Small warehouses and the integrators who equip them pick mixed goods from totes by hand, on shifts that are hard to staff. They need a six-axis collaborative picking arm on its own stand, with a vacuum tool, ordered from a catalogue and working beside people without a fence. Some will fit tools of their own. The cell is wet-cleaned.

Amplifiers, safety unit and cabinet exist already. Compressed air arrives at a roof beam 1.9 m above the floor, over the stand.

The maker has machining, sheet-metal, welding, painting, electronics and assembly shops. Its suppliers cover forging, casting, plastics, rubber, extrusion, springs, gears, motors, pneumatics and cable.

| Target or limit | Value |
|---|---|
| Yearly volume | 1,500 |
| Payload, tool included | 10 kg |
| Reach, shoulder axis to wrist axis | 1,200 mm |
| Goods | up to 2 kg, tops uneven by 20 mm, totes 220 mm deep |
| Speed of every axis under load | at least 110°/s |
| Turn at the base | at least 300° |
| Contact to be sensed | 50 N at the flange at full reach; no single fault may disable it (ISO 10218-1) |
| Arm sealing and surroundings | IP67, 0 to 40 °C |
| Supply | 200 V three-phase, 1 kW mean |
| Stand's footprint | at most 600 x 450 mm |
| Arm's foot above the floor | 750 mm |
| Mass with stand and tool | at most 110 kg |
| Tool face | ISO 9409-1-50-4-M6 |
| Life | 10 million picks |
| Works cost without cabinet | at most €15,000 |

# The design

**What 10 kg at full reach asks**

I split the 1,200 mm into a 700 mm lower arm and a 500 mm forearm. The flange lies 170 mm beyond the wrist axis, so with everything straight the payload stands 1.37 m from the shoulder: 10 × 9.81 × 1.37 = 134 N m. The links add an estimated 195 N m. The shoulder, J2, must therefore hold about 330 N m, and this settles the largest drive.

**Letting the arm fold past itself**

Totes stand close to the stand as well as far out. With lower arm and forearm in one plane, the two tubes would meet before the arm is folded. I put the lower arm beside the turret, its middle about 185 mm off the centre plane, and bring the elbow back to the centre. The forearm then passes the lower arm, and the wrist can come within 700 − 500 = 200 mm of the shoulder axis. The wrist in turn stands beside the forearm, 162 mm off its axis, which loads J4.

**Drives with a hole through them**

Wires outside the arm would snag and are hard to wash, so they run through the joints. A motor beside the axis loses on room: in the 102 mm wrist barrel the inside radius is 45 mm, and a 53 mm motor beside a 14 mm passage reaches 7 + 53 = 60 mm. I use frameless motors on the axis, with hollow strain wave gears, brakes and encoders. Each gear's crossed roller bearing carries the next link.

At 160:1, with the circular spline as output, the motor turns 161 times per joint turn. 110°/s is then 2,952 rpm, just inside the motors' 3,000 rpm rating; a higher ratio would miss the speed.

**Axis by axis**

- J1 carries no weight torque. With an estimated 35 kg m², reaching 110°/s in 0.3 s takes 224 N m at the gear's output, against a limit of 370; the motor must also speed up its own rotor.
- J2: a 750 W motor gives 2.39 × 161 × 0.75 = 289 N m, too little for 330. It gets 1 kW and a size 40 gear, rated 380 N m.
- J3 holds 98 × 0.67 = 66 N m of payload and an estimated 45 N m of links, against 140.
- J4, with the tool plumb, holds 98 × 0.162 = 16 N m and an estimated 7 N m of wrist, against 37.
- J5 holds 98 × 0.17 = 17 N m with the payload at the flange, and an estimated 4 N m of wrist, against 31.
- J6 turns about the tool's own axis and has 28 N m.

Spring-applied brakes hold the parked arm without motor current, which helps the mean power. J2's gives 3.2 × 161 = 515 N m, gear friction aside.

The cost limit decides that J5 and J6 share one drive size and one sensor, though J6 needs less.

**Feeling a hand**

A 50 N push up or down at full reach is 50 × 1.37 = 68.5 N m at J2. Reading it from motor current fails: at 75% gear efficiency, lifting 330 N m loses 330 / 0.75 − 330 = 110 N m, more than the signal. So every joint has a torque sensor after its gear, where gear friction does not count. Each is a spoked disc of 42CrMo4 with two separate gauge channels, each with its own regulator, converter, processor and serial line.

**Links**

The turret's room is 196 mm across behind a cap opening of 169 mm, so milling it from solid would mean deep undercuts. High-pressure die casting cannot withdraw such a core either. At 1,500 a year I cast the six links in A356, each on one core, and machine the joint seats, cap faces, foot and connector face. This asks for openings that hold the core, 2.5 mm of stock, 3 mm cast corners and walls of 5 to 9 mm. Iron would weigh 2.7 times as much at the same sections, and J2 has only 50 N m to spare. At its 100 x 90 mm waist the lower arm sees about 9 MPa of bending at J2's 415 N m peak, so strength does not govern. Both of its joint seats are machined in one clamping to keep J2 and J3 parallel.

Motor housings, shields and shafts are turned. Six PC-ABS caps are injection moulded, with drafted screw wells.

**Wires inside, air outside**

Each harness is tied on the axis at both ends of its drive, at least 184 mm apart, and twists by about 1° per mm over half a turn. Tubes fixed to the torque sensors keep it off the fast rotors. The air hose cannot join it: at J5 a 6 mm bundle and a 6 mm hose need 12 mm, and the tube has 11. The hose comes from the roof beam in corrugated conduit, through holders on two stainless bands round the forearm, to a swivel elbow on the tool.

**Into the tote**

One large cup would lose hold on small or uneven goods. Two 28 mm cups sit on lances 52 mm apart, each with 25 mm of spring stroke and a valve that shuts when its cup is uncovered. Vacuum pulls each piston in with 0.085 × 254 = 22 N; the spring starts at 24 N and keeps it out, with little to spare. Below filter and elbows, 293 mm of slim lance remains, or 268 mm with the spring fully pressed. The tool's side members and manifold are milled from 6061 bar.

**The stand**

A welded stand would need machining after welding and paint. Sawn 40-series aluminium profile needs neither, and the cost limit favours it. Four 80 x 80 mm posts stand on a 520 x 400 mm floor plate, which is anchored to the floor. A 25 mm top plate takes the arm's M12 bolts.

**Keeping water out**

A V-ring closes each moving seam and a gasket lies under each cap and under the base's two cover plates. Threads in the connector plate are blind. Bearing outer rings are bonded, because warm aluminium would release a press fit.

**Assembly and service**

Drives are built and sensors calibrated on the bench. The links then go on from base to flange, each harness plugged to the one before. Caps close the arm before the tool and hose go on, and a port in the forearm serves the leak test. A two-pin gauge finds each axis's zero again. The connector plate has enough lead to be laid down for a battery change.

**Check**

- Payload: met with the tool plumb and gentle starts, since a heavy load hanging far below the flange also twists J4 when J1 speeds up. For use in any attitude its centre must lie on the flange's axis, at most about 70 mm out: J4 then holds 98 × 0.29 = 28 N m and an estimated 8 N m of wrist, of 37. That leaves about 1 N m, so the wrist must be weighed before the 70 mm is published.
- Reach: met, 1,200 mm.
- Goods: stroke 25 mm and depth 268 mm met. One cup holds 0.085 × 616 = 52 N against 20 N of weight; grip on real goods to be tested. At full reach J1's 0.3 s start adds 7.7 m/s² sideways and its 110°/s another 1.92² × 1.2 = 4.4 m/s² outward, 8.9 m/s² together; at a friction of 0.5 the cup then needs 2 × (9.81 + 8.9 / 0.5) = 55 N and can throw its load. While the vacuum is on, the controller therefore keeps the cups' acceleration to 1.6 m/s² in all, for J1 at full reach 55°/s after a 1 s ramp, which slows picks; a program may lift this limit only for goods of up to 2 kg that always cover both cups. Within the limit both cups carry about 4 kg with a safety factor of two, so heavier loads need another tool. A stop on the brakes does not heed the limit, and can still throw a load that hangs on one cup or is heavier than 2 kg; this risk stays open until the stop circuit slows the axes under control before it drops the brakes, and a power cut is provided for.
- Speed: met by motor rating, but missed on J1 at full reach where the cups' grip allows only 55°/s. Under the same limit J2 to J5 miss 110°/s too, wherever the cups are more than 1.6 / 1.92² = 0.43 m from the turning axis; from J5's they always are, at 0.67 m. This miss is not settled: for J1's full start with a safety factor of two each cup needs 2 × 55 / 0.085 = 1,300 mm², or 41 mm across; otherwise the buyer must be asked about slower picks. At full reach the 0.3 s ramp reckoned for J1 would ask about 330 + 224 = 554 N m of J2; its 415 N m limit stretches that ramp to about 0.8 s.
- Base turn: met, 360°. The long hose loop can catch when J1 makes a half turn with the arm low, so programs must be taught with it in view. A torn hose whips and drops the load, so a spring retractor at the beam must take up the loop; its pull has to be taken out of the torque readings, and be so weak that a broken spring cannot hide a 50 N push. Until its place, travel and pull are worked out, a safe half turn with the hose on and the arm low is missed.
- Contact, IP67, 0 to 40 °C and mean power: to be tested. A push along the straight arm has at most the wrist's offset as its lever, 50 × 0.162 = 8 N m, and with the arm upright it can have none; the sensors' error must be shown to be smaller than what is left, poses that leave too little barred, and single faults analysed to ISO 10218-1. At J4 and J6 the link screws lie outside the V-ring and depend on sealant. The stand's open slots hold wash water and need cover strips, which aren't in the model yet; the ejector's protection has to be asked of its supplier.
- Supply voltage: met, 200 V.
- Footprint: met, 520 x 400 mm, cable and hose apart. Foot height: met, 750 mm.
- Mass: met by estimate, 98 kg.
- Tool face: met, four M6 threads on a 50 mm circle, a 31.5 mm recess and a 6 mm pin hole.
- Life: to be tested, above all the twisting wires. The life of the gears' bearings has first to be worked out from the loads of a pick.
- Cost: not costed; parts and work must be priced against the €15,000 before release. The shared wrist drive and the profile stand serve it.

The six axes have no hard stops. Software must also stop J2 before the lower arm meets the stand, keep the raised arm off the roof beam, and keep the wrist from folding right back, where the thin conduit bends too tightly. One software fault could trap a hand or tear the inner wires, so the safety unit must enforce these limits and each axis's range, from a position reading that no single fault can falsify. That reading is missed, and with it work without a fence. It may cost a second encoder an axis, perhaps at the free end of the cable tube, which turns with the link; its room behind the drive and its line to the safety unit have still to be worked out.

The model that follows has neither the safe position reading nor the hose retractor. Both, and the controller's limit on the cups' acceleration, must be in place and tried before release.

design.py (build123d, millimetres) builds the pieces and their assembly, and ends with product, the parts list, where each made piece names the folder of its shop programs. Its other words: bodies: what moves as one, the first standing still; joins: how the copies of a body hold; joints: a tree, each at 0 in the pose drawn; stops: copies that meet at the end of a range; couples: gears, screws, belts and cables; springs: their two ends; order: each copy with the way it comes from, and how far; show: about six seconds of the product at work; stands: false if it is held, hung or bolted down; mounted: what a wall, door or bench holds; yearly: how many are made in a year; spec: the ratings, loads, sizes and flows of such a product; drives: what moves each axis; tools: tool points with their payload; unit: two parts of one bought reducer or screw; harnesses: wires and cables with their ends, holds and runs, cut to length; tolerances: datums, sizes and fits that matter, by piece. Part 1 of 4:

FILE: design.py
"""Six-axis collaborative picking arm (10 kg, 1,200 mm) on its pedestal, with a twin-lance vacuum tool."""

from collections import defaultdict, namedtuple
from dataclasses import dataclass, replace
from functools import cache
from math import atan2, cos, degrees, radians, sin, sqrt, tan

from build123d import *


# ---------------------------------------------------------------- axes and pose
SHOULDER_Z = 275
LOWER_ARM_L = 700
FOREARM_L = 500
WRIST_OFFSET = 162
FLANGE_REACH = 170
POSE = {"J1": -17, "J2": 17, "J3": 99, "J4": 0, "J5": 64, "J6": 10}  # degrees from the upright arm

# ---------------------------------------------------------------- fits and threads
FIT = 0.03  # comes off every pilot; also the play of the bearings' bonded outer rings
BOND = 0.06  # play of a bonded seat
TIGHT = 0.01  # bearing seats on shafts, k5; the outer rings are bonded, as warm aluminium would let a press fit go
PRESS = 0.03  # the wave generator's seat, in its H6 bore
LEAD = 0.5  # lead-in chamfers
PITCH = {3: 0.5, 4: 0.7, 5: 0.8, 6: 1, 8: 1.25, 12: 1.75}
FINE_PITCH, GLAND_PITCH = 1, 1.5
TAP_DRILL = {3: 2.5, 4: 3.3, 5: 4.2, 6: 5, 8: 6.8, 12: 10.2}
CLEAR = {3: 3.4, 4: 4.5, 5: 5.5, 6: 6.6, 8: 9, 12: 13.5, 16: 17.5}
SPOT_FACE = {3: 7, 4: 9.5, 5: 9.5, 6: 11, 8: 15, 12: 26}
CAP_HEAD = {3: (5.5, 2.5), 4: (7, 3), 5: (8.5, 4), 6: (10, 5), 8: (13, 6), 12: (18, 10)}  # ISO 4762: head, key
BUTTON_HEAD = {4: (7.6, 2.2, 2.5), 8: (14, 4.4, 5)}  # ISO 7380: head, height, key
DOWEL_D, DOWEL_L, DOWEL_SLIP = 3, 8, 3.2  # clocks each drive and each link
# Diameters of the zones of position: those of a dowel, its slip hole and the link's pilot add up to less than the dowel's play
PIN_ZONE, SLIP_ZONE, PILOT_ZONE, SCREW_ZONE = 0.04, 0.075, 0.075, 0.15
# A gauge with two pins drops into a hole on each side of a joint's seam when the axis stands at its home
HOME_D, HOME_DEPTH, HOME_BACK, FLANGE_HOME_BACK = 3, 2, 8, 22

# ---------------------------------------------------------------- drive cartridges
# A cartridge's z runs toward its output, from the face that it seats on; its sockets lie toward -y.
BEARING_W = 7
SEAL_Z, SEAL_W, NOSE_Z = 9, 5, 15
PILOT_L, SPIGOT_L = 7, 2
OUTPUT_SEAL_W = 4
SHIELD_T, WAVE_T, WAVE_FREE = 10, 2, 3.8  # the bearings' wave spring, fitted and free
WAVES, WAVE_STRIP, WAVE_PRESS = 4, 0.5, 0.3
ENCODER_L, ENCODER_WALL, ENCODER_SOCKET_X, BUSH_LIP = 12, 5, 7.5, 1.5
TUBE_WALL, TUBE_LIP = 0.5, 1
RING_BOLTS, OUTPUT_BOLTS, NUT_RING_T = 12, 16, 8
FLAT_DEPTH, FLAT_PLAY, FLAT_BAND = 0.8, 0.05, 0.03  # the rotor shaft's flats, their play in the D-bores, and their limits either way
GROOVE_W, GROOVE_DEPTH = 1.35, 0.75  # of the O-rings in a gear's two faces, in cords
SEAM, SEAL_SEAT_L = 1, 3  # the gap between two links, and the seat of its V-ring
LIP_FOOT, LIP_ROOT, LIP_T, LIP_SLOPE, LIP_PRESS = 1.5, -2, 0.9, 52, 0.6
SPOKE_L, SPOKE_R, SHIELD_NOTCH_R, GAUGE = 8.5, 1.5, 3.5, (5, 4, 0.3)
GAUGED_SPOKES = {"AP": 45, "AN": 225, "BP": 135, "BN": 315}  # channels A and B: each bridge has a half on two opposite spokes
UNIT_GRIP = 10  # under the heads of the M3 screws of gear, brake and encoder


@dataclass(frozen=True)
class Drive:
    size: int  # of the strain wave gear
    ratio: int
    watts: int
    amps: float
    brake_nm: float
    screw: int
    count: int  # of the sensor's spokes, and of the screws in its rim
    gear_d: float
    gear_pcd: float
    ring_l: float
    gear_l: float
    spline_d: float
    spline_pcd: float
    cup_d: float
    cam_l: float
    flange_t: float
    can_d: float
    stator_d: float
    rotor_d: float
    stack_l: float
    coil_l: float
    shaft_d: float
    shaft_bore: float
    tube_d: float
    brake_d: float
    brake_l: float
    encoder_d: float
    hub_t: float
    rim_t: float
    sleeve_l: float  # how deep the seat lies in its link
    seat_t: float
    clip: tuple  # DIN 471: thickness, depth of its groove
    output_seal: tuple  # shaft and bore
    socket: tuple  # of the motor: width, height

    bearing_d = property(lambda s: s.shaft_d + 12)
    end_d = property(lambda s: s.shaft_d - 2)
    rotor_bore = property(lambda s: s.shaft_d + 3)
    spigot_d = property(lambda s: s.cup_d + 5)
    hub_pilot = property(lambda s: s.cup_d + 1)
    cord = property(lambda s: 1 if s.size < 25 else 1.5)
    o_rings = property(lambda s: {"Housing": s.spline_d + 5, "Hub": s.cup_d + 4})  # their bores, inside the two bolt circles
    brake_pilot = property(lambda s: s.bearing_d - 6)
    encoder_pilot = property(lambda s: s.end_d + 16)
    tube_bore = property(lambda s: s.tube_d - 2 * TUBE_WALL)
    socket_r = property(lambda s: (s.brake_d + s.socket[1] + 1) / 2)  # the motor's socket stands outside the brake
    notch_r = property(lambda s: min(s.stator_d / 2 - 7, s.brake_d / 2))
    can_l = property(lambda s: s.stack_l + 2 * s.coil_l + 6)
    stack_z = property(lambda s: -s.coil_l - 2)
    rear_bearing_z = property(lambda s: -s.can_l + SPIGOT_L - LEAD - BEARING_W)
    shield_z = property(lambda s: -s.can_l - SHIELD_T)
    brake_z = property(lambda s: s.shield_z - s.brake_l)
    rear_z = property(lambda s: s.brake_z - ENCODER_L)
    output_z = property(lambda s: s.flange_t + s.gear_l)
    clip_z = property(lambda s: s.output_z - 6)
    cam_z = property(lambda s: s.clip_z - s.cam_l - 0.1)
    output_seal_z = property(lambda s: s.output_z - SPIGOT_L + OUTPUT_SEAL_W)
    hub_z = property(lambda s: s.output_z + s.hub_t)
    link_z = property(lambda s: s.output_z + s.rim_t)
    skirt_l = property(lambda s: s.link_z - s.sleeve_l - SEAM)


LARGE = Drive(size=32, ratio=160, watts=750, amps=4.4, brake_nm=3.2, screw=5, count=12,
              gear_d=142, gear_pcd=132, ring_l=26, gear_l=44, spline_d=110, spline_pcd=100, cup_d=81, cam_l=16,
              flange_t=8, can_d=116, stator_d=100, rotor_d=58, stack_l=25, coil_l=6, shaft_d=35, shaft_bore=25, tube_d=22,
              brake_d=88, brake_l=20, encoder_d=62, hub_t=12, rim_t=14, sleeve_l=38, seat_t=13, clip=(1.5, 0.85), output_seal=(30, 40), socket=(16, 9))
MEDIUM = Drive(size=25, ratio=160, watts=400, amps=2.5, brake_nm=1.3, screw=4, count=12,
               gear_d=110, gear_pcd=102, ring_l=22, gear_l=37, spline_d=85, spline_pcd=77, cup_d=63, cam_l=13,
               flange_t=7, can_d=90, stator_d=76, rotor_d=44, stack_l=20, coil_l=5, shaft_d=25, shaft_bore=18, tube_d=16,
               brake_d=70, brake_l=18, encoder_d=54, hub_t=10, rim_t=12, sleeve_l=33, seat_t=10, clip=(1.2, 0.5), output_seal=(21, 29), socket=(12.5, 6))
SMALL = Drive(size=17, ratio=120, watts=150, amps=1.2, brake_nm=0.5, screw=3, count=8,
              gear_d=80, gear_pcd=74, ring_l=17, gear_l=32, spline_d=60, spline_pcd=54, cup_d=43, cam_l=10,
              flange_t=7, can_d=66, stator_d=53, rotor_d=32, stack_l=14, coil_l=3, shaft_d=20, shaft_bore=14, tube_d=12,
              brake_d=51, brake_l=14, encoder_d=48, hub_t=7, rim_t=9, sleeve_l=24, seat_t=7, clip=(1.2, 0.5), output_seal=(16, 24), socket=(12.5, 6))
HEAVY = replace(LARGE, size=40, watts=1000, amps=5.8, screw=6, gear_d=170, gear_pcd=158, ring_l=33, gear_l=53, spline_d=135, spline_pcd=122, cup_d=102, cam_l=18,
                can_d=130, stator_d=115, rotor_d=68, sleeve_l=39, seat_t=16)
LIGHT = replace(MEDIUM, size=20, ratio=120, watts=200, amps=1.5, brake_nm=0.62, screw=3, count=8, gear_d=90, gear_pcd=84, ring_l=19, gear_l=34, spline_d=70, spline_pcd=62, cup_d=51, cam_l=11,
                can_d=74, stator_d=60, rotor_d=38, stack_l=16, coil_l=4, brake_d=56, brake_l=15, sleeve_l=27, seat_t=9)
DRIVES = (LARGE, MEDIUM, SMALL, HEAVY, LIGHT)
# Pieces that serve more than one cartridge, and the size that decides
SHARED = {"Brake": "brake_d", "Brake disc": "brake_d",
          **dict.fromkeys(("Encoder", "Encoder disc", "Tube bush", "Bearing inner ring", "Bearing outer ring", "Wave washer", "Shaft seal", "Output seal", "Circlip"), "shaft_d")}


@dataclass(frozen=True)
class ArmJoint:
    name: str
    drive: Drive
    neck_d: float  # outside, at the seam
    seal_d: float  # the V-ring's seat: pressed, the lip runs 3.5 to 3.8 further out, over 2 inside the next link's cast edge
    sleeve_bore: float
    sensor_d: float
    rim_pcd: float
    rim_screw: int
    closed_at: str  # the screws that go in last: at the drive's "seat", from the motor's side, or in the sensor's "hub" or "rim", from the next link's side
    rated: float  # N m: within the motor's 3,000 rpm rating x ratio x 0.75, and the gear's limit for average torque
    peak: float  # N m: the controller's limit
    speed: float
    spoke_t: float  # for about 0.8 mV/V at 500 N m on J1 and J2, 250 on J3 and 60 on the wrist

    from_rear = property(lambda s: s.closed_at == "seat")
    tapped_link = property(lambda s: s.closed_at != "rim")  # the rim's screws go through the sensor into the link
    rim_r = property(lambda s: s.rim_pcd / 2 - 4.5)
    hub_r = property(lambda s: s.rim_r - SPOKE_L)
    relief = property(lambda s: LEAD if 2 * s.hub_r < s.drive.spline_d else 0)  # spokes that overhang the gear are relieved, and the rim with them
    spoke_z = property(lambda s: s.drive.output_z + s.relief)
    opening_r = property(lambda s: s.rim_pcd / 2 - 2 * s.rim_screw + 1)


J1 = ArmJoint("J1", LARGE, neck_d=170, seal_d=158, sleeve_bore=152, sensor_d=160, rim_pcd=151, rim_screw=5, closed_at="seat", rated=280, peak=370, speed=130, spoke_t=2.4)
J2 = ArmJoint("J2", HEAVY, neck_d=186, seal_d=174, sleeve_bore=171, sensor_d=172, rim_pcd=158, rim_screw=5, closed_at="hub", rated=380, peak=415, speed=130, spoke_t=2.4)
J3 = ArmJoint("J3", MEDIUM, neck_d=136, seal_d=124, sleeve_bore=120, sensor_d=126, rim_pcd=118, rim_screw=4, closed_at="seat", rated=140, peak=160, speed=180, spoke_t=2)
J4 = ArmJoint("J4", LIGHT, neck_d=124, seal_d=112, sleeve_bore=108, sensor_d=114, rim_pcd=106, rim_screw=4, closed_at="rim", rated=37, peak=41, speed=180, spoke_t=1.4)
J5 = ArmJoint("J5", SMALL, neck_d=102, seal_d=90, sleeve_bore=86, sensor_d=92, rim_pcd=86, rim_screw=3, closed_at="seat", rated=31, peak=33, speed=250, spoke_t=1.8)
J6 = ArmJoint("J6", replace(SMALL, sleeve_l=30), neck_d=96, seal_d=87.5, sleeve_bore=82, sensor_d=92, rim_pcd=86, rim_screw=3, closed_at="rim", rated=28, peak=31, speed=250, spoke_t=J5.spoke_t)
JOINTS = (J1, J2, J3, J4, J5, J6)
# Lengths of the screws at the seat, through a gear on the bench, and in the sensor's hub and rim
Screws = namedtuple("Screws", "seat holding hub rim")
JOINT_SCREWS = {"J1": Screws(55, 40, 20, 25), "J2": Screws(55, 16, 25, 25), "J3": Screws(45, 35, 16, 20),
                "J4": Screws(35, 16, 16, 16), "J5": Screws(40, 30, 12, 16), "J6": Screws(30, 16, 12, 30)}

# ---------------------------------------------------------------- cast links
STOCK = 2.5  # on machined faces
PRINT_L = 30  # the cores run on past each opening
CAST_R, SPOT_DEPTH = 3, 2  # cast corners, and spot faces under screw heads, the latter
RIM_T, RIM_SWELL, BALL_LUG_R = 11, 2, 4  # the rims under the caps are this thick at the screws' lugs; between them a ball's rim is a little thicker than its wall
LINK_FLOOR = {"J1": 14.5, "J2": 14.5, "J3": 12, "J4": 8, "J5": 10, "J6": 22}  # behind each sensor's rim
FLANGE_WELL, COLLAR_SEAT = (6.5, 9), (98, 10)  # the screw heads lie in wells in the tool flange, and on a flat ring round the forearm: diameter, depth
CAST_EDGE = 1  # chamfers where a machined face meets a cast one in reach of a hand

# A ball housing sits on a sensor with its neck along -y, and holds the next drive in its neck along +z.
# rise: how far the ball's middle lies behind the crossing of the two axes.
Ball = namedtuple("Ball", "radius rise wall blend cap_at carried_by reach_y carries reach_z")
TURRET = Ball(radius=105, rise=0, wall=7, blend=64, cap_at=36, carried_by=J1, reach_y=112, carries=J2, reach_z=130)
ELBOW = Ball(radius=88, rise=0, wall=6, blend=57, cap_at=25, carried_by=J3, reach_y=94, carries=J4, reach_z=96)
WRIST = Ball(radius=77, rise=28, wall=5, blend=57, cap_at=20, carried_by=J5, reach_y=84, carries=J6, reach_z=115)
CAP_SLANT, WRIST_BLEND_R = 45, 8
TURRET_NECK_ROOM = (160, 77)  # diameter, and depth below the mouth

# Each head of the lower arm rounds off toward its cap: how far to the right it ends, its diameter there, the length that curves, and its wall
Head = namedtuple("Head", "joint end rim_d curve_l wall")
HEADS = {"Shoulder side": Head(J2, 240, 150, 80, 7), "Elbow side": Head(J3, 260, 127, 45, 7)}
LOWER_WALL, LOWER_FULLNESS = 7, 2.4  # the wall is; a fullness of 2 is an ellipse
LOWER_ROWS = [(0, 186, 82, 42), (50, 185, 72, 42), (100, 184, 60, 42), (150, 183, 54, 43), (200, 183, 51, 44), (250, 184, 50, 45), (300, 185, 50, 46), (350, 186, 51, 46),
              (400, 188, 52, 47), (450, 189, 53, 47), (500, 190, 55, 48), (550, 190, 58, 50), (600, 189, 61, 54), (650, 184, 64, 62), (700, 178, 65, 70)]  # height, offset, half depth, half width
LOWER_BLEND_R = {"Shoulder side": 10, "Elbow side": 14}

FOREARM_END, FOREARM_WALL, FOREARM_BLEND_R = 49, 6, 4
ROOT_D, WAIST_D, HEAD_D = 95, 78, 87
ROOT_Z, WAIST_Z = (134, 200), (290, 350)  # the forearm's two cylindrical stretches
TEST_PORT, TEST_PORT_BACK, TEST_PORT_L = 8, 14, 6  # for the leak test, on top of the wrist's barrel

FOOT_W, FOOT_T, FOOT_GRIP, FOOT_R = 230, 18, 16, 22
FOOT_BOLTS, FOOT_PINS = 190, [(55, 104), (-55, -104)]
FOOT_PIN_D, FOOT_PIN_SLIP, FOOT_PIN_DEPTH, FOOT_SLOT_L = 8, 8.1, 11, 2  # the first pin stands in a hole, the second in a slot that points at it
BASE_FLARE = [(108, 10), (101, 84, 30), (J1.neck_d / 2 + 0.3, 146, 20)]  # radius, height, corner
BASE_WALL = 9
RIB_T, RIB_SPAN, RIB_REACH, RIB_H, RIB_R = 8, 42, 131, 96, 2
PAD_W, PAD_H, PAD_REACH = 62, 90, 112  # the flat on the base's front
SCALLOP_W, SCALLOP_FLOOR = 50, [(93.5, 100), (87, 142)]  # a shallow recess in each side of the cone: radius and height of its ledge, and where it runs out
BOX_W, BOX_H, BOX_REACH = 160, 90, 142
WINDOW_W, WINDOW_H, WINDOW_Z, WINDOW_R, WINDOW_DEPTH = 128, 52, 46, 9, 17
PANEL_W, PANEL_H, PANEL_T = 152, 76, 8
PANEL_THREAD_L = {3: 5.2, 4: 5.05}  # blind, so that no thread leads into the sealed base
PANEL_SCREWS = [(x, y) for x in (-69, 0, 69) for y in (-32, 32)]
SOCKET_X, SOCKET_W, SOCKET_H, SOCKET_FLANGE = -26, 60, 35, 93  # a heavy-duty bulkhead housing of size 10B, and its cut-out
SOCKET_SCREWS = [(SOCKET_X + x, y) for x in (-41.5, 41.5) for y in (-16, 16)]
HOOD_W, HOOD_H, HOOD_Z, HOOD_L, GLAND_L, INSERT_L = 73, 43, 4, 61, 24, 12
HATCH_D, HATCH_PCD, HATCH_OPENING, HATCH_DEPTH, HATCH_T = 204, 192, 178, 6, 2  # under the base
HATCH_SCREWS = 16  # close enough for the thin plate to press its gasket between them
EARTH_LUGS, EARTH_Z, TERMINAL_T = [(-62, 54), (-62, -54)], 12, 0.8  # inside the hatch's opening: for the socket's earth wire and J1's strap
BONDING_SCREWS = [(122, 24), (134, 24)]  # earth screws on the side of the connector box: behind the axis, above the foot
DRAFT = 1.5

# ---------------------------------------------------------------- caps
# A cap is the top of a ball or of a dished head: radius, height, how far above the middle it is cut, and the radius of a dished head's knuckle.
Dome = namedtuple("Dome", "across along cut knuckle", defaults=[None])
CAP_WALL, CAP_INSET, WELL_D, CAP_FOOT_D, CAP_HOLE_D, LUG_R = 2.5, 7, 6.6, 6, 3.6, 6.5
GASKET_T, GASKET_GAP = 1, 0.8  # rubber under the base's steel plates, free and squeezed
SPONGE_T, CAP_GAP, GASKET_W = 2, 1.35, 6  # foam under the caps
GATE_PAD, GATE_RISE = (1.2, 6, 0.9), 0.1  # a flat on the rim at which the gate is trimmed
LAMP_D, LAMP_L, LAMP_GRIP, LAMP_TILT = 12, 14, 2.4, 22
DOMES = {"Turret": Dome(TURRET.radius, TURRET.radius, TURRET.cap_at + CAP_GAP),
         "Elbow": Dome(ELBOW.radius, ELBOW.radius, ELBOW.cap_at + CAP_GAP),
         "Wrist": Dome(WRIST.radius, WRIST.radius, WRIST.cap_at + CAP_GAP),
         "Shoulder side": Dome(78, 38, 13, 28), "Elbow side": Dome(64, 36, 6, 28), "Wrist side": Dome(51.5, 33, 4.5, 22)}
# Bare lugs under the caps, for the earth strap that arrives in a link and the one that goes on: their angles, and how far inside the cap's rim they lie
STRAP_LUGS = {"Turret": (135, 45), "Elbow side": (240, 300), "Elbow": (135, 45), "Wrist side": (210, 330), "Wrist": (135,)}
STRAP_INSET, STRAP_LUG_R = 11.5, 5

# ---------------------------------------------------------------- boards and harness brackets
BOARD_T, BOARD_HOLE, SPACER_L = 1.6, 3.2, 4
SENSOR_BOARD_R, SENSOR_BOARD_NOTCH, SENSOR_BOARD_SLOT = 33, 12, (31, 9)  # the slot clears the bracket's foot: width, start
SENSOR_BOARD_SCREWS = [(-18, -5), (18, -5)]
SENSOR_BOARD_PLUGS = {"J1": (0, -27.4), "J2": (0, -19), "J3": (20, 19.6), "J4": (19, -20.6), "J5": (-20, 19.6), "J6": (-19, -20.6), "J7": (-28.2, -5)}
GAUGE_PLUGS = dict(zip(GAUGED_SPOKES, ("J3", "J4", "J5", "J6")))
POWER_BOARD_W, POWER_BOARD_H, POWER_BOARD_AT = 38, 44, (-42, 0)  # seen from inside the base
POWER_BOARD_SCREWS = [(-15, -18), (15, -18), (-15, 18), (15, 18)]
BATTERY_AT, BATTERY_SCREWS, BATTERY_H, BATTERY_EAR = (-13.5, 0), [(5, -20.5), (5, 20.5)], 18, 3
BRACKET_T, BRACKET_FOOT, BRACKET_NECK, BRACKET_HEAD = 1.5, (28, 8), 8, (12, 3)
BRACKET_GAP, BRACKET_TOP = 4.5, 7  # from the axis at the tie, and how far the stem runs on past it
Bracket = namedtuple("Bracket", "name tie_z lean")
SHORT, MIDDLE, TALL = Bracket("Harness bracket", 8, 0), Bracket("Harness bracket 38", 38, 5), Bracket("Harness bracket 70", 70, 2.5)
# Behind and before each drive: the ties are 184 mm apart at least, so that the wires twist about 1 degree a millimetre
BRACKETS = {"J1": (SHORT, MIDDLE), "J2": (SHORT, MIDDLE), "J3": (MIDDLE, MIDDLE), "J4": (SHORT, TALL), "J5": (MIDDLE, MIDDLE), "J6": (TALL, SHORT)}
BRACKET_SCREWS = [(-10, 15), (10, 15)]
# At each bracket the wires lie in a silicone sleeve, which keeps them off the steel and the cable tie
CUSHION_BORE, CUSHION_WALL, CUSHION_L = {"J1": 9, "J2": 8, "J3": 7, "J4": 7, "J5": 6, "J6": 4}, 1.5, 10
TIE_W, TIE_T, TIE_HEAD, TIE_SQUEEZE = 4.6, 1, (5, 3.5), 0.15

# ---------------------------------------------------------------- tool flange, ISO 9409-1-50-4-M6
ISO_PCD, ISO_PILOT, ISO_RECESS, ISO_DEPTH, ISO_PIN = 50, 63, 31.5, 6, 6
FLANGE_WALL, ISO_THREAD_L, FLANGE_PORT_Z, PORT_L = 12.5, 8.5, -18, 9
BUTTON_ANGLES, TOOL_SOCKET_ANGLE = (225, 270, 315), 180  # the teaching buttons are on the far side

# ---------------------------------------------------------------- vacuum tool; z runs down from the flange's face
ADAPTER_D, ADAPTER_T, ADAPTER_GRIP = 100, 16, 9
# Two side members hang from the adapter and carry the manifold; the ejector stands between them
MEMBER_W, MEMBER_L, MEMBER_WINDOW, MEMBER_THREAD_L = 20, 92, (38, 18), (13, 10)  # the window: length, width; the threads: at the top, at the foot
MANIFOLD_W, MANIFOLD_T, MANIFOLD_L = 102, 36, 32
MANIFOLD_Z = ADAPTER_T + MEMBER_L
MANIFOLD_END, GALLERY_Z = MANIFOLD_Z + MANIFOLD_L, MANIFOLD_Z + 8
MEMBER_X, MEMBER_SCREWS = (MANIFOLD_W - MEMBER_W) / 2, [(0, -10), (0, 10)]
LANCE_PITCH, LANCE_BORE, STUB_L, RELIEF = 52, 6, 12, (2, 0.75)
SLEEVE_THREAD, LANCE_THREAD, CUP_THREAD = 16, 12, 10  # all of fine pitch
SLEEVE_D, SLEEVE_L, LANCE_D, LANCE_OUT, VALVE_L, CUP_D, CUP_L = 22, 168, 16, 140, 20, 28, 32
# Each lance slides in a bush in its sleeve; a spring holds it out against the vacuum's 22 N on its piston
LANCE_STROKE, LANCE_PLAY, GUIDE_D, GUIDE_L, PISTON_L, PISTON_RING, PISTON_GROOVE = 25, 0.05, 18, 25, 14, (15, 1.5), (15.5, 2)
SPRING_WIRE, SPRING_D, SPRING_COILS, SPRING_FREE, SPRING_L = 1.2, 15, 22, 142, 75
LANCE_L, CYLINDER_L, SPRING_SEAT = LANCE_OUT + GUIDE_L, GUIDE_L + PISTON_L + LANCE_STROKE, GUIDE_L + PISTON_L + SPRING_L
SLEEVE_END = MANIFOLD_END + SLEEVE_L
CUP_Z = SLEEVE_END + LANCE_OUT + VALVE_L
EJECTOR_W, EJECTOR_T, EJECTOR_Z, EJECTOR_FOOT_W = 52, 32, (32, 79), 42  # its valve block, and the narrower body under it
SIGNAL_Z, AIR_Z, VACUUM_Z, BOSS_D, BOSS_L = 53, 88, 94, 13, 4  # its socket and ports
EJECTOR_SCREWS = [(-13, -10), (13, 10)]
# Between the lances hangs a filter; three plug-in elbows and a tube lead from it to the ejector's front
FILTER_D, FILTER_L, FILTER_HEX, FILTER_STUD_L = 20, 48, (17, 6), 8
PUSH_D, PUSH_DEPTH, PUSH_GRIP, ELBOW_D, ELBOW_SOCKET, ELBOW_STEM = 8, 12, 0.04, 14, 20, 24  # push-in fittings, ISO 14743; an elbow's legs count from its corner
ELBOW_PITCH, LOW_ELBOW_Z = ELBOW_SOCKET + ELBOW_STEM - PUSH_DEPTH, MANIFOLD_END + FILTER_L + ELBOW_STEM - PUSH_DEPTH
# The hose's conduit ends in a swivel elbow in the left side member, before the ejector's air port
SWIVEL_D, SWIVEL_L, SWIVEL_THREAD, SWIVEL_THREAD_L, SWIVEL_BORE, SWIVEL_HEX_L = 22, 14, 16, 10, 10, 3
SWIVEL_BEND, SWIVEL_BEND_R, SWIVEL_TURN = 90, 18, 145  # it points to the back, clear of the tool cable

# ---------------------------------------------------------------- hose bands
BAND_Z = {"Root": 172, "Waist": 320}
BAND_TURN, HOLDER_SWIVEL = {"Root": 170, "Waist": 200}, {"Root": -64, "Waist": 0}
LINER_T, LINER_GAP, LINER_ARC = 4, 2.8, 68  # four foam pads under each band: free, squeezed, degrees
BAND_D = {"Root": ROOT_D + 2 * LINER_GAP, "Waist": WAIST_D + 2 * LINER_GAP}
BAND_W, BAND_T, BAND_EAR, BAND_BOLT, EAR_GAP = 20, 2, 16, 10.5, 4
STEM_D, HOLDER_RISE, HOLDER_W, HOSE_D, LOOP_D = 14, 45, 22, 34.5, 16.6  # the conduit along the forearm, and the one round the wrist
END_L, END_NOSE_L, HOSE_BORE, HOSE_RIB = 160, 16, 26, (4.5, 1.8)  # the thick conduit's last length runs on to the wrist; its ribs: pitch, depth

# ---------------------------------------------------------------- pedestal, of 40-series profile with 8 mm slots
PEDESTAL_H = 750
PEDESTAL_W, TOP_T, RAIL_GRIP, PLATE_R, PLATE_EDGE = 380, 25, 18.5, 3, 0.5
TOP_W = PEDESTAL_W + 4 * PLATE_EDGE  # it covers the posts' sawn ends
FLOOR_L, FLOOR_W, FLOOR_T, FLOOR_GRIP = 520, 400, 15, 5
ANCHORS = [(x, y) for x in (-230, 230) for y in (-170, 170)]
POST_W, RAIL_W, DEEP_RAIL_H = 80, 40, 80
SLOT_W, SLOT_LIP, SLOT_ROOM, SLOT_DEPTH = 8.2, 4.5, 20, 12.2
POST_L = PEDESTAL_H - TOP_T - FLOOR_T
RAIL_L = PEDESTAL_W - 2 * POST_W
UPPER_RAIL_Z, MIDDLE_RAIL_Z, DEEP_SLOT_Z = POST_L - RAIL_W / 2, POST_L - 320, POST_L - DEEP_RAIL_H + RAIL_W / 2  # above the floor plate; only the near side has a middle rail
LOW_RAIL_Z = 60  # on all four sides
# On the left side an angle makes a ledge under the deep rail, and another stands on the near post: the leg that is screwed on, length, where its screws lie from the heel, and along it
Angle = namedtuple("Angle", "leg length gauge screws")
ANGLE_OUT, ANGLE_T = 40, 5
ANGLES = {"Ledge": Angle(60, RAIL_L, 45, (30, 110, 190)), "Upright": Angle(40, 680, 20, (35, 305, 575))}
RAIL_SCREWS = [(x, (PEDESTAL_W - RAIL_W) / 2) for x in (-70, 0, 70)]  # through the top plate, at the front and the back

# ---------------------------------------------------------------- ways of wires, hose and cable
# Places on a cartridge's axes, from its encoder's back: where the harness that arrives branches, where the one that goes on does, and their plug pairs
FORKS = {"J1": (0, -56, -16), "J2": (28, 14, -18), "J4": (26, 6, -20), "J5": (0, -125, 9), "J6": (26, 2, -24)}
TAILS = {"J2": ((16, -2, -36), (1, 0, 0)), "J3": ((0, -22, -58), (0, -1, 0)), "J4": ((16, -2, -34), (1, 0, 0)), "J5": ((0, 10, -58), (0, 1, -0.5))}  # and the way on
PLUG_PAIRS = {"J2": {"power": ((98, 0, -6), (0, 1, 0))}, "J3": {"power": ((61, 0, -22), (0, 0, 1)), "signal": ((-61, 0, -22), (0, 0, 1))},
              "J4": {"power": ((80, 18, -2), (0, 1, 0))},
              "J5": {"power": ((39, 22.5, -22), (0, 0, 1)), "signal": ((-39, 22.5, -22), (0, 0, 1))}}  # on the link's wall, just inside its cap
PLUG_PAD, PLUG_RISE = (14, 20, 3), 6.6
TIE_BRIDGES, BRIDGE_R, BRIDGE_D = {"J2 branch": (-219, 120, 1), "J3 fork": (-141, 600, -1)}, 10, 7  # cast in the lower arm's tube, and the way that each stands out
FOREARM_BRANCH_Z = 235
# Free lengths of the harnesses, by the place at which each run ends
LEADS = {"J1": {"strap in": 50, "strap out": 70, "rear": 70, "front": 198, "motor": 45, "brake": 60, "encoder": 48, "encoder out": 48, "earth": 95, "sensor": 75},
         "J2": {"strap in": 90, "strap out": 140, "fork": 51, "motor": 95, "brake": 60, "encoder": 50, "earth": 140, "power": 85, "power on": 120, "rear": 35, "front": 207, "encoder out": 50, "bus": 120,
                "branch": 148, "sensor": 162, "sensor out": 125},
         "J3": {"strap in": 32, "strap out": 42, "fork": 490, "motor": 85, "brake": 105, "encoder": 118, "earth": 110, "power": 148, "signal": 148, "power on": 80, "signal on": 80, "rear": 33, "front": 209,
                "encoder out": 60, "sensor": 65},
         "J4": {"strap in": 75, "strap out": 150, "fork": 49, "motor": 70, "brake": 45, "encoder": 38, "earth": 105, "power": 85, "power on": 105, "rear": 33, "front": 199, "encoder out": 46, "bus": 110,
                "branch": 47, "sensor": 110, "sensor out": 110},
         "J5": {"strap in": 60, "strap out": 85, "fork": 145, "motor": 110, "brake": 125, "encoder": 130, "earth": 125, "power": 165, "signal": 165, "power on": 55, "signal on": 55, "rear": 24, "front": 186,
                "encoder out": 80, "sensor": 65},
         "J6": {"fork": 39, "motor": 65, "brake": 45, "encoder": 36, "earth": 100, "front": 189, "bus": 95, "sensor": 48}}
GAUGE_LEADS = {"J1": (60, 100), "J2": (60, 105), "J3": (40, 80), "J4": (35, 75), "J5": (30, 70), "J6": (30, 70)}  # of the near and the far half of a bridge
TOOL_LINES = [("TOOL_24V", "brown", 1), ("TOOL_OUT", "white", 0.1), ("TOOL_0V", "blue", 1), ("TOOL_IN", "black", 0.1)]
# The hose is clamped to the cell's roof beam. Its loop stands far out to the near side, so that it is long enough for the arm's whole reach
HOSE_CLAMP, HOSE_LEAVES = (100, -170, 1895), (-0.9, -0.04, -0.14)
HOSE_LOOP = [(-15, -265, 1925), (-185, -405, 1945), (-350, -550, 1895), (-460, -665, 1740), (-465, -665, 1520), (-450, -485, 1410), (-435, -275, 1470), (-390, -105, 1615), (-375, 20, 1690)]
WRIST_LOOP = [(-55, -200, -65), (-120, -215, -15), (-170, -225, 45), (-195, -220, 120), (-190, -195, 200), (-160, -150, 255), (-110, -90, 280)]  # on the wrist's axes
HOSE_LOOP_L, BAND_RUN_L, WRIST_LOOP_L = 1950, 175, 690
ROBOT_CABLE_D, CABLE_END, CLIP_RISE = 17, (400, -260, 10), 11
CABLE_DROP = [(320, -55, 745), (300, -130, 630), (225, -205, 490), (130, -205, 415)]
CABLE_COIL = [(-145, -205, 435), (-190, -205, 530), (-145, -205, 640)]
CABLE_TAIL = [(140, -220, 625), (205, -240, 480), (220, -255, 200), (280, -260, 50)]


# ================================================================ sketches and holes
def outline(points, plane=Plane.XZ):
    """A closed outline; a third number rounds that corner."""
    with BuildSketch(plane) as sketch:
        with BuildLine():
            Polyline(*[p[:2] for p in points], close=True)
        make_face()
        for x, y, radius in (p for p in points if len(p) == 3):
            fillet(sketch.vertices().sort_by_distance((x, y, 0))[0], radius)
    return sketch.sketch


def rounded_box(plane, width, height, radius):
    with BuildSketch(plane) as sketch:
        RectangleRounded(width, height, radius)
    return sketch.sketch


def spin(points, face=Plane.XY, mode=Mode.ADD):
    """Revolves a half section (radius, height) about the normal of face."""
    revolve(outline(points, Plane(face.origin, x_dir=face.y_dir, z_dir=face.x_dir)), Axis(face.origin, face.z_dir), mode=mode)


def ring(inner_d, outer_d, z0, z1):
    return [(inner_d / 2, z0), (outer_d / 2, z0), (outer_d / 2, z1), (inner_d / 2, z1)]


def chamfered(points):
    """A half section with its chamfers worked in; a third number is the chamfer at that corner."""
    out = []
    for before, here, after in zip(points[-1:] + points[:-1], points, points[1:] + points[:1]):
        corner = Vector(*here[:2])
        cut = [corner + (Vector(*p[:2]) - corner).normalized() * here[2] for p in (before, after)] if len(here) == 3 else [corner]
        out += [(p.X, p.Y) for p in cut]
    return out


def polar(radius, angle):
    return radius * cos(radians(angle)), radius * sin(radians(angle))


def bolt_circle(pcd, count, phase=0.5):
    """phase: where the first hole lies, in pitches."""
    return [polar(pcd / 2, (k + phase) * 360 / count) for k in range(count)]


def square(pitch):
    return [(x * pitch / 2, y * pitch / 2) for x, y in ((1, 1), (-1, 1), (-1, -1), (1, -1))]


def up(z):
    return Pos(0, 0, z)


def above(z):
    return Plane.XY.offset(z)


def behind(face, depth=0):
    """The face that looks the other way, depth below this one: y stays, x turns round."""
    return Plane(face.origin - face.z_dir * depth, x_dir=-face.x_dir, z_dir=-face.z_dir)


def from_behind(spots):
    return [(-x, y) for x, y in spots]


# kind: "drill", "tap", "fine" (tapped, pitch 1), "gland" (pitch 1.5), "ream" or "spot" (flat bottom).
# The face looks out of the metal; through holes give its thickness as depth.
Holes = namedtuple("Holes", "face spots kind d depth through", defaults=[False])
DRILL_POINT = 140


def thread_pitch(holes):
    return PITCH[holes.d] if holes.kind == "tap" else {"fine": FINE_PITCH, "gland": GLAND_PITCH}.get(holes.kind)


def pilot_hole(holes):
    """Diameter and depth of what is drilled before tapping or reaming."""
    if holes.kind == "tap":
        return TAP_DRILL[holes.d], holes.depth + 2 * PITCH[holes.d]
    if pitch := thread_pitch(holes):
        return holes.d - pitch, holes.depth + 2 * pitch
    if holes.kind == "ream":
        return holes.d - 0.2, holes.depth + 1
    return holes.d, holes.depth


def drill(*patterns):
    for holes in patterns:
        section = [(0, 0), (holes.d / 2, 0), (holes.d / 2, -holes.depth)]
        if holes.kind == "sink":  # it breaks the edge of a hole's mouth
            section[1] = (holes.d / 2 + holes.depth, 0)
        if holes.through or holes.kind in ("spot", "sink"):
            section += [(0, -holes.depth)]
        else:
            d, depth = pilot_hole(holes)
            section += [(d / 2, -holes.depth), (d / 2, -depth)] * (d < holes.d) + [(0, -depth - d / 2 / tan(radians(DRILL_POINT / 2)))]
        with BuildPart(mode=Mode.PRIVATE) as hole:
            spin(section)
        with Locations(*[holes.face.location * Pos(*spot) for spot in holes.spots]):
            add(hole.part, mode=Mode.SUBTRACT)


# ================================================================ where links meet
def sideways(y, z, way):
    """The face of a mouth that opens toward +y (way 1) or -y (way -1); its y points along the link."""
    return Plane((0, y, z), x_dir=(-way, 0, 0), z_dir=(0, way, 0))


def core_print(radius):
    return [(radius, PRINT_L), (0, PRINT_L)]


def seat_back(joint):
    """How far the cast back of a drive's seat lies below its mouth."""
    return joint.drive.sleeve_l + joint.drive.seat_t + SPOT_DEPTH * joint.from_rear


def floor_back(joint):
    return joint.drive.skirt_l + LINK_FLOOR[joint.name] + SPOT_DEPTH


def drive_mouth_cored(joint):
    drive, low = joint.drive, -seat_back(joint) - 2
    pilot, bore, seat = drive.can_d / 2 - STOCK, joint.sleeve_bore / 2 - STOCK, STOCK - drive.sleeve_l
    return [(0, low), (pilot, low), (pilot, seat), (bore, seat, 3), *core_print(bore)]


def sensor_mouth_cored(joint):
    bore, floor, low = joint.sensor_d / 2 - STOCK, STOCK - joint.drive.skirt_l, -floor_back(joint) - 2
    return [(0, low), (joint.opening_r, low), (joint.opening_r, floor), (bore, floor, 3), *core_print(bore)]


def cut_drive_mouth(joint, face):
    """Sleeve, seat and H7 pilot for a drive, and the step for its V-ring."""
    drive, low = joint.drive, -seat_back(joint) - 0.5
    pilot, bore = drive.can_d / 2, joint.sleeve_bore / 2
    spin([(0, low), (pilot, low), (pilot, -drive.sleeve_l - LEAD), (pilot + LEAD, -drive.sleeve_l), (bore, -drive.sleeve_l), (bore, 1), (0, 1)], face, Mode.SUBTRACT)
    spin(ring(joint.seal_d, joint.neck_d + 4, -SEAL_SEAT_L, 1), face, Mode.SUBTRACT)


def cut_sensor_mouth(joint, face):
    """The H7 skirt that takes a torque sensor's rim."""
    bore, floor = joint.sensor_d / 2, -joint.drive.skirt_l
    spin([(0, floor), (bore, floor), (bore, -LEAD), (bore + 2 * LEAD, LEAD), (0, LEAD)], face, Mode.SUBTRACT)


def gear_spots(drive):
    return bolt_circle(drive.gear_pcd, RING_BOLTS)


def gear_dowel(drive):
    return [(drive.gear_pcd / 2, 0)]


def output_spots(drive):
    return bolt_circle(drive.spline_pcd, OUTPUT_BOLTS)


def rim_spots(joint):
    return bolt_circle(joint.rim_pcd, joint.drive.count, 0 if joint.tapped_link else 0.5)


def rim_dowel(joint):
    return bolt_circle(joint.rim_pcd, joint.drive.count, 0.25)[:1]


def drive_mouth_holes(joint, face):
    drive, seat = joint.drive, face.offset(-joint.drive.sleeve_l)
    dowel = Holes(seat, gear_dowel(drive), "ream", DOWEL_SLIP, DOWEL_L / 2 + 0.5)
    if joint.from_rear:
        return [dowel, Holes(seat, gear_spots(drive), "drill", CLEAR[drive.screw], drive.seat_t + SPOT_DEPTH, True),
                Holes(behind(face, seat_back(joint) + 3), gear_spots(drive), "spot", SPOT_FACE[drive.screw], SPOT_DEPTH + 3)]
    return [dowel, Holes(seat, gear_spots(drive), "tap", drive.screw, drive.seat_t + 3 * PITCH[drive.screw])]


def sensor_mouth_holes(joint, face):
    floor, screw = face.offset(-joint.drive.skirt_l), joint.rim_screw
    dowel = Holes(floor, from_behind(rim_dowel(joint)), "ream", DOWEL_SLIP, DOWEL_L / 2 + 0.5)
    if joint.tapped_link:
        return [dowel, Holes(floor, rim_spots(joint), "tap", screw, 2 * screw + 2.5 + joint.relief)]
    thickness = LINK_FLOOR[joint.name]
    wells = [Holes(behind(floor, thickness + FLANGE_WELL[1]), rim_spots(joint), "spot", *FLANGE_WELL)] if joint is J6 else []
    return [dowel, Holes(floor, rim_spots(joint), "drill", CLEAR[screw], thickness + SPOT_DEPTH, True), *wells]


def rim_radius(dome):
    edge = dome.knuckle or dome.across
    return dome.across - edge + sqrt(edge ** 2 - dome.cut ** 2)


def cap_spots(dome):
    return bolt_circle(round(2 * (rim_radius(dome) - CAP_INSET)), 4, 0)


def strap_radius(name):
    return round(rim_radius(DOMES[name])) - STRAP_INSET


def cap_holes(name):
    straps = [Holes(CAP_FACES[name], [polar(strap_radius(name), angle) for angle in STRAP_LUGS[name]], "tap", 4, RIM_T, True)] if name in STRAP_LUGS else []
    return [Holes(CAP_FACES[name], cap_spots(DOMES[name]), "tap", 3, 8), *straps]


def leave_lugs(name, radius, angles, lug_r):
    """Takes lugs out of the room behind a cap; radius: of their screws."""
    for angle in angles:
        with BuildSketch(CAP_FACES[name].offset(STOCK), mode=Mode.PRIVATE) as lug:
            with Locations(polar(radius + lug_r, angle)):
                SlotCenterToCenter(2 * lug_r, 2 * lug_r, rotation=angle)
        extrude(lug.sketch, -RIM_T - STOCK, mode=Mode.SUBTRACT)


def ball_cap_face(ball):
    y, z = polar(1, -CAP_SLANT)
    return Plane((0, y * ball.cap_at, z * ball.cap_at - ball.rise), x_dir=(1, 0, 0), z_dir=(0, y, z))


BALLS = {"Turret": TURRET, "Elbow": ELBOW, "Wrist": WRIST}
DRIVE_MOUTHS = {"J1": Plane((0, 0, SHOULDER_Z - TURRET.reach_y - SEAM), x_dir=(0, -1, 0), z_dir=(0, 0, 1)),
                "J2": above(TURRET.reach_z).rotated((0, 0, 180)),  # in the balls the sockets face the cap
                "J3": sideways(-ELBOW.reach_y - SEAM, LOWER_ARM_L, 1),
                "J4": above(ELBOW.reach_z).rotated((0, 0, 180)),
                "J5": sideways(WRIST_OFFSET - WRIST.reach_y - SEAM, FOREARM_L, 1),
                "J6": above(WRIST.reach_z).rotated((0, 0, 180))}
SENSOR_MOUTHS = {"J1": sideways(-TURRET.reach_y, 0, -1),
                 "J2": Plane((0, -TURRET.reach_z - SEAM, 0), x_dir=(1, 0, 0), z_dir=(0, 1, 0)),
                 "J3": sideways(-ELBOW.reach_y, 0, -1),
                 "J4": behind(above(ELBOW.reach_z + SEAM)),
                 "J5": sideways(-WRIST.reach_y, 0, -1),
                 "J6": behind(above(WRIST.reach_z + SEAM - FLANGE_REACH))}
CAP_FACES = {**{name: ball_cap_face(ball) for name, ball in BALLS.items()},
             "Shoulder side": sideways(-HEADS["Shoulder side"].end, 0, -1),
             "Elbow side": sideways(-HEADS["Elbow side"].end, LOWER_ARM_L, -1),
             "Wrist side": sideways(-FOREARM_END, FOREARM_L, -1)}
PANEL_FACE = Plane((-BOX_REACH, 0, WINDOW_Z), x_dir=(0, -1, 0), z_dir=(-1, 0, 0))
FOOT_FACE = behind(Plane.XY)
FOOT_PIN_HOLE = Holes(FOOT_FACE, from_behind(FOOT_PINS[:1]), "ream", FOOT_PIN_SLIP, FOOT_PIN_DEPTH)
FOOT_SLOT = Plane(Pos(*FOOT_PINS[1]) * Rot(0, 0, degrees(atan2(*FOOT_PINS[1][::-1]))))
EARTH_FACE = behind(above(EARTH_Z))
BONDING_FACE = sideways(BOX_W / 2 - 2, 0, 1)


def neck_side(joint, mouth, back, side=1, sunk=0):
    """A face on the link's +x or -x side of a neck, back from its mouth."""
    return Plane(mouth.origin - mouth.z_dir * back + Vector(side * (joint.neck_d / 2 - sunk), 0, 0), x_dir=(0, 0, 1), z_dir=(side, 0, 0))


def home_holes(carried_by=None, carries=None):
    faces = [neck_side(carries, DRIVE_MOUTHS[carries.name], HOME_BACK)] if carries else []
    if carried_by:
        faces.append(neck_side(carried_by, SENSOR_MOUTHS[carried_by.name], FLANGE_HOME_BACK if carried_by is J6 else HOME_BACK))
    return [Holes(face.offset(1), [(0, 0)], "drill", HOME_D, HOME_DEPTH + 1) for face in faces]


TEST_PORT_FACE = neck_side(J5, DRIVE_MOUTHS["J5"], TEST_PORT_BACK, -1, 1)


# ================================================================ base
def connector_box(inset, z0, z1, reach):
    """The box on the base's back, or with an inset the room in it."""
    lean = (z1 - z0) * tan(radians(DRAFT))
    loft([rounded_box(Plane((-reach / 2, 0, z)), reach - 2 * less, BOX_W - 2 * inset - 2 * less, 5) for z, less in ((z0, 0), (z1, lean))])


@cache
def base_skin():
    """As cast, with stock on foot, neck and connector face."""
    top = DRIVE_MOUTHS["J1"].origin.Z + STOCK
    with BuildPart() as skin:
        extrude(rounded_box(above(-STOCK), FOOT_W, FOOT_W, FOOT_R), FOOT_T + STOCK, taper=DRAFT)
        spin([(0, BASE_FLARE[0][1]), *BASE_FLARE, (J1.neck_d / 2 - 0.2, top), (0, top)])
        fillet(skin.edges(Select.NEW), CAST_R)
        loft([rounded_box(Plane((front - 30, 0, z)), 60, width, 6) for z, front, width in ((FOOT_T - 2, PAD_REACH, PAD_W), (PAD_H, 105.5, PAD_W - 14))])
        fillet(skin.edges(Select.NEW), RIB_R)
        for corner in range(45, 360, 90):  # a rib on each side of each bolt, unless the connector box stands there
            for side in (-RIB_SPAN / 2, RIB_SPAN / 2):
                if (Rot(0, 0, corner) * Pos(RIB_REACH, side)).position.X > -100:
                    loft([rounded_box(Plane(Rot(0, 0, corner) * Pos(reach - 25, side, z)), 50, t, 2) for z, reach, t in ((FOOT_T - 2, RIB_REACH, RIB_T + 2), (RIB_H, 93, RIB_T - 2))])
                    fillet(skin.edges(Select.NEW), RIB_R)
        with BuildPart():
            connector_box(0, -STOCK, BOX_H, BOX_REACH + 2 * STOCK)
            fillet(edges().group_by(Axis.Z)[-1], CAST_R)
        fillet(skin.edges(Select.NEW), RIB_R)
        with BuildPart(mode=Mode.SUBTRACT):
            (_, low), (_, high), half = *SCALLOP_FLOOR, SCALLOP_W / 2
            spin([(*SCALLOP_FLOOR[0], RIB_R), (FOOT_W / 2, low), (FOOT_W / 2, high), SCALLOP_FLOOR[1]])
            extrude(outline([(-half, low - 1), (half, low - 1), (half + 2, high + 1), (-half - 2, high + 1)]), FOOT_W / 2, both=True, mode=Mode.INTERSECT)
    return skin.part


@cache
def base_room():
    mouth = DRIVE_MOUTHS["J1"]
    top = mouth.origin.Z - seat_back(J1)
    (low_r, _), (knee_r, knee_z, _) = BASE_FLARE[:2]
    with BuildPart() as room:
        spin([(0, -PRINT_L), (HATCH_OPENING / 2 - 2, -PRINT_L), (HATCH_OPENING / 2, -STOCK), (HATCH_OPENING / 2, FOOT_T), (low_r - BASE_WALL - 1, FOOT_T, 5),
              (knee_r - BASE_WALL, knee_z, 20), (knee_r - BASE_WALL - 8, top, 6), (0, top)])
        connector_box(BASE_WALL + 4, FOOT_T, BOX_H - BASE_WALL - 2, BOX_REACH - RIM_T - 2)
        for x, y in EARTH_LUGS:
            spin([(0, 0), (12, 0, 2), (12, 10, 2), (0, 10)], Plane((1.06 * x, 1.06 * y, EARTH_Z - SPOT_DEPTH)), Mode.SUBTRACT)
        bore = J1.sleeve_bore / 2 - STOCK
        spin([*drive_mouth_cored(J1)[:-2], (bore, STOCK), (bore - 2, PRINT_L), (0, PRINT_L)], mouth)
    return room.part

def base_holes():
    return [*drive_mouth_holes(J1, DRIVE_MOUTHS["J1"]),
            Holes(above(FOOT_T), square(FOOT_BOLTS), "drill", CLEAR[12], FOOT_T, True),
            Holes(above(FOOT_T + 1), square(FOOT_BOLTS), "spot", SPOT_FACE[12], FOOT_T + 1 - FOOT_GRIP),
            FOOT_PIN_HOLE,
            Holes(FOOT_FACE.offset(-HATCH_DEPTH), bolt_circle(HATCH_PCD, HATCH_SCREWS), "tap", 4, 8.5),
            Holes(EARTH_FACE.offset(3), from_behind(EARTH_LUGS), "spot", SPOT_FACE[4], 3), Holes(EARTH_FACE, from_behind(EARTH_LUGS), "tap", 4, 8, True),
            Holes(PANEL_FACE, PANEL_SCREWS, "tap", 4, 9.5),
            Holes(BONDING_FACE.offset(3), BONDING_SCREWS, "spot", SPOT_FACE[4], 3), Holes(BONDING_FACE, BONDING_SCREWS, "tap", 4, 7.2)]


def panel_outline(out=0):
    """Where the chamfer of its sides and top meets the connector face, or a line that far outside it."""
    foot, top = (BOX_W / 2 - (z + STOCK) * tan(radians(DRAFT)) - CAST_EDGE + out for z in (0, BOX_H))
    low, high = -WINDOW_Z - 2 * STOCK, BOX_H - WINDOW_Z - CAST_EDGE + out
    return [(-foot, low), (-top, high), (top, high), (foot, low)]


def make_base():
    with BuildPart() as base:
        add(base_skin())
        add(base_room(), mode=Mode.SUBTRACT)
        for face in (FOOT_FACE, DRIVE_MOUTHS["J1"], PANEL_FACE):
            split(bisect_by=face, keep=Keep.BOTTOM)
        with BuildPart(mode=Mode.SUBTRACT):
            extrude(outline(panel_outline(4), PANEL_FACE.offset(-2)), 3, dir=PANEL_FACE.z_dir)
            loft([outline(panel_outline(depth), PANEL_FACE.offset(-depth)) for depth in (-1, 2)], mode=Mode.SUBTRACT)
        cut_drive_mouth(J1, DRIVE_MOUTHS["J1"])
        spin(ring(0, HATCH_D + 2, -HATCH_DEPTH, 1), FOOT_FACE, Mode.SUBTRACT)
        extrude(rounded_box(PANEL_FACE, WINDOW_W, WINDOW_H, WINDOW_R), -WINDOW_DEPTH, mode=Mode.SUBTRACT)
        with BuildSketch(FOOT_SLOT):
            SlotCenterToCenter(FOOT_SLOT_L, FOOT_PIN_SLIP)
        extrude(amount=FOOT_PIN_DEPTH, mode=Mode.SUBTRACT)
        drill(*base_holes(), *home_holes(carries=J1))
    return base.part


def make_base_hatch():
    with BuildPart() as hatch:
        with BuildSketch():
            Circle(HATCH_D / 2)
            with Locations(*bolt_circle(HATCH_PCD, HATCH_SCREWS)):
                Circle(CLEAR[4] / 2, mode=Mode.SUBTRACT)
        extrude(amount=HATCH_T)
    return hatch.part


def make_hatch_gasket():
    with BuildPart() as gasket:
        with BuildSketch():
            Circle(HATCH_D / 2)
            Circle(HATCH_OPENING / 2 + 1, mode=Mode.SUBTRACT)
            with Locations(*bolt_circle(HATCH_PCD, HATCH_SCREWS)):
                Circle(CLEAR[4] / 2, mode=Mode.SUBTRACT)
        extrude(amount=GASKET_T)
    return gasket.part


def connector_plate_holes():
    inside = [(at[0] + x, at[1] + y) for at, spots in ((POWER_BOARD_AT, POWER_BOARD_SCREWS), (BATTERY_AT, BATTERY_SCREWS)) for x, y in spots]
    return [Holes(above(PANEL_T), PANEL_SCREWS, "drill", CLEAR[4], PANEL_T, True),
            Holes(above(PANEL_T), SOCKET_SCREWS, "tap", 4, PANEL_THREAD_L[4]), Holes(behind(Plane.XY), inside, "tap", 3, PANEL_THREAD_L[3])]


def make_connector_plate():
    with BuildPart() as plate:
        with BuildSketch():
            RectangleRounded(PANEL_W, PANEL_H, 5)
            with Locations((SOCKET_X, 0)):
                RectangleRounded(SOCKET_W, SOCKET_H, 2.5, mode=Mode.SUBTRACT)
        extrude(amount=PANEL_T)
        drill(*connector_plate_holes())
    return plate.part


def make_connector_gasket():
    with BuildPart() as gasket:
        with BuildSketch():
            RectangleRounded(PANEL_W, PANEL_H, 5)
            RectangleRounded(WINDOW_W, WINDOW_H, WINDOW_R, mode=Mode.SUBTRACT)
            with Locations(*PANEL_SCREWS):
                Circle(CLEAR[4] / 2, mode=Mode.SUBTRACT)
        extrude(amount=GASKET_T)
    return gasket.part


# ================================================================ turret, elbow and wrist housings
def neck_section(ball, joint, reach):
    """A neck that flares into the ball, below its mouth."""
    z, r = polar(ball.radius, ball.blend)
    slope, neck = radians(86 - ball.blend), joint.neck_d / 2
    sweep_r = 0.8 * (r - neck) / (1 - cos(slope))
    return [(0, z - 3 - reach), (r + 3 * tan(slope), z - 3 - reach), (neck, z + (r - neck) / tan(slope) - reach, sweep_r), (neck, 0), (0, 0)]


@cache
def ball_skin(name):
    ball = BALLS[name]
    with BuildPart() as skin:
        with Locations((0, 0, -ball.rise)):
            Sphere(ball.radius, rotation=(0, 0, 90))
        spin(neck_section(ball, ball.carries, ball.reach_z + ball.rise), above(ball.reach_z))
        if ball.rise:
            spin([(0, -ball.reach_y), (ball.carried_by.neck_d / 2, -ball.reach_y, 10), (ball.carried_by.neck_d / 2, 0), (0, 0)], SENSOR_MOUTHS[ball.carried_by.name])
            fillet(skin.edges().filter_by(GeomType.BSPLINE), WRIST_BLEND_R)
        else:
            spin(neck_section(ball, ball.carried_by, ball.reach_y), SENSOR_MOUTHS[ball.carried_by.name])
        split(bisect_by=CAP_FACES[name], keep=Keep.BOTTOM)
    return skin.part


def ball_opening_r(name):
    return round(rim_radius(DOMES[name])) - CAP_INSET - LUG_R


@cache
def ball_room(name):
    ball = BALLS[name]
    inlet, outlet = SENSOR_MOUTHS[ball.carried_by.name], DRIVE_MOUTHS[ball.carries.name]
    with BuildPart() as room:
        with Locations((0, 0, -ball.rise)):
            Sphere(ball.radius - ball.wall, rotation=(0, 0, 90))
        if ball.rise:  # the wrist's necks are long, and hollow too
            spin([(max(r - ball.wall - 1, 0), *rest) for r, *rest in neck_section(ball, ball.carries, ball.reach_z + ball.rise)], above(ball.reach_z))
            spin(ring(0, 2 * ball.carried_by.opening_r + 6, 14 - ball.reach_y, 0), inlet)
        spin(ring(0, ball.carried_by.neck_d, -floor_back(ball.carried_by), 1), inlet, Mode.SUBTRACT)
        for face in (outlet.offset(-seat_back(ball.carries)), CAP_FACES[name].offset(-ball.wall - RIM_SWELL)):
            split(bisect_by=face, keep=Keep.BOTTOM)
        flats = room.faces().filter_by(GeomType.PLANE).sort_by(Axis.Z)
        fillet((flats[-1] if ball.rise else flats).edges(), CAST_R)
        if ball is TURRET:  # its drive's neck is nearly as wide as the ball, and is cored out behind the seat
            with BuildPart():
                spin(ring(0, TURRET_NECK_ROOM[0], -TURRET_NECK_ROOM[1], -seat_back(J2)), outlet)
                split(bisect_by=inlet.offset(-floor_back(J1)), keep=Keep.BOTTOM)
                fillet(edges().filter_by(lambda e: e.center().Z > ball.reach_z - TURRET_NECK_ROOM[1] + 1), CAST_R)
        spin(drive_mouth_cored(ball.carries), outlet)
        spin(sensor_mouth_cored(ball.carried_by), inlet)
        spin([(0, -RIM_T - 2), (ball_opening_r(name), -RIM_T - 2), *core_print(ball_opening_r(name))], CAP_FACES[name])
        leave_lugs(name, strap_radius(name), STRAP_LUGS[name], LUG_R)
        leave_lugs(name, cap_spots(DOMES[name])[0][0], range(0, 360, 90), BALL_LUG_R)
    return room.part


def ball_holes(name):
    ball = BALLS[name]
    return [*sensor_mouth_holes(ball.carried_by, SENSOR_MOUTHS[ball.carried_by.name]),
            *drive_mouth_holes(ball.carries, DRIVE_MOUTHS[ball.carries.name]), *cap_holes(name)]


def make_ball_housing(name):
    ball = BALLS[name]
    with BuildPart() as housing:
        add(ball_skin(name))
        add(ball_room(name), mode=Mode.SUBTRACT)
        cut_sensor_mouth(ball.carried_by, SENSOR_MOUTHS[ball.carried_by.name])
        cut_drive_mouth(ball.carries, DRIVE_MOUTHS[ball.carries.name])
        drill(*ball_holes(name), *home_holes(ball.carried_by, ball.carries))
    return housing.part


# ================================================================ lower arm and forearm
def barrel_length(mouth, cap):
    return (mouth.origin - CAP_FACES[cap].origin).length


def leave_cap_lugs(cap):
    leave_lugs(cap, cap_spots(DOMES[cap])[0][0], range(0, 360, 90), LUG_R)
    leave_lugs(cap, strap_radius(cap), STRAP_LUGS.get(cap, ()), STRAP_LUG_R)


def barrel_room(joint, mouth, cap, back, wall):
    """From the back of the joint's flange out through the cap's opening, around the lugs for the cap's screws and the earth straps."""
    radius, low = joint.neck_d / 2 - wall, back - barrel_length(mouth, cap)
    spin([(0, low), (radius, low, 3), *core_print(radius)], CAP_FACES[cap])
    leave_cap_lugs(cap)


def head_opening_r(cap):
    return HEADS[cap].rim_d / 2 - GASKET_W - LEAD


def lower_head(cap, length, hollow=False):
    """A head from its cap's face inward: round at first, then as wide as its joint's neck. Hollow: the room in it, with its core print."""
    head, face = HEADS[cap], CAP_FACES[cap]
    neck, rim = (head.joint.neck_d / 2 - head.wall, head_opening_r(cap)) if hollow else (head.joint.neck_d / 2, head.rim_d / 2)
    curve_l = head.curve_l / 2 if hollow and length > head.curve_l else head.curve_l
    with BuildSketch(Plane(face.origin, x_dir=face.y_dir, z_dir=face.x_dir), mode=Mode.PRIVATE) as section:
        with BuildLine():
            TangentArc((neck, -curve_l), (rim, 0), tangent=(0, 1))
            Polyline((rim, 0), *(core_print(rim) if hollow else [(0, 0)]), (0, -length - head.curve_l), (neck, -length - head.curve_l), (neck, -curve_l))
        make_face()
    with BuildPart(mode=Mode.PRIVATE) as solid:
        revolve(section.sketch, Axis(face.origin, face.z_dir))
        split(bisect_by=face.offset(-length))
        if hollow:
            fillet(faces().filter_by(Axis.Y).sort_by(Axis.Y)[-1].edges(), CAST_R)
    add(solid.part)
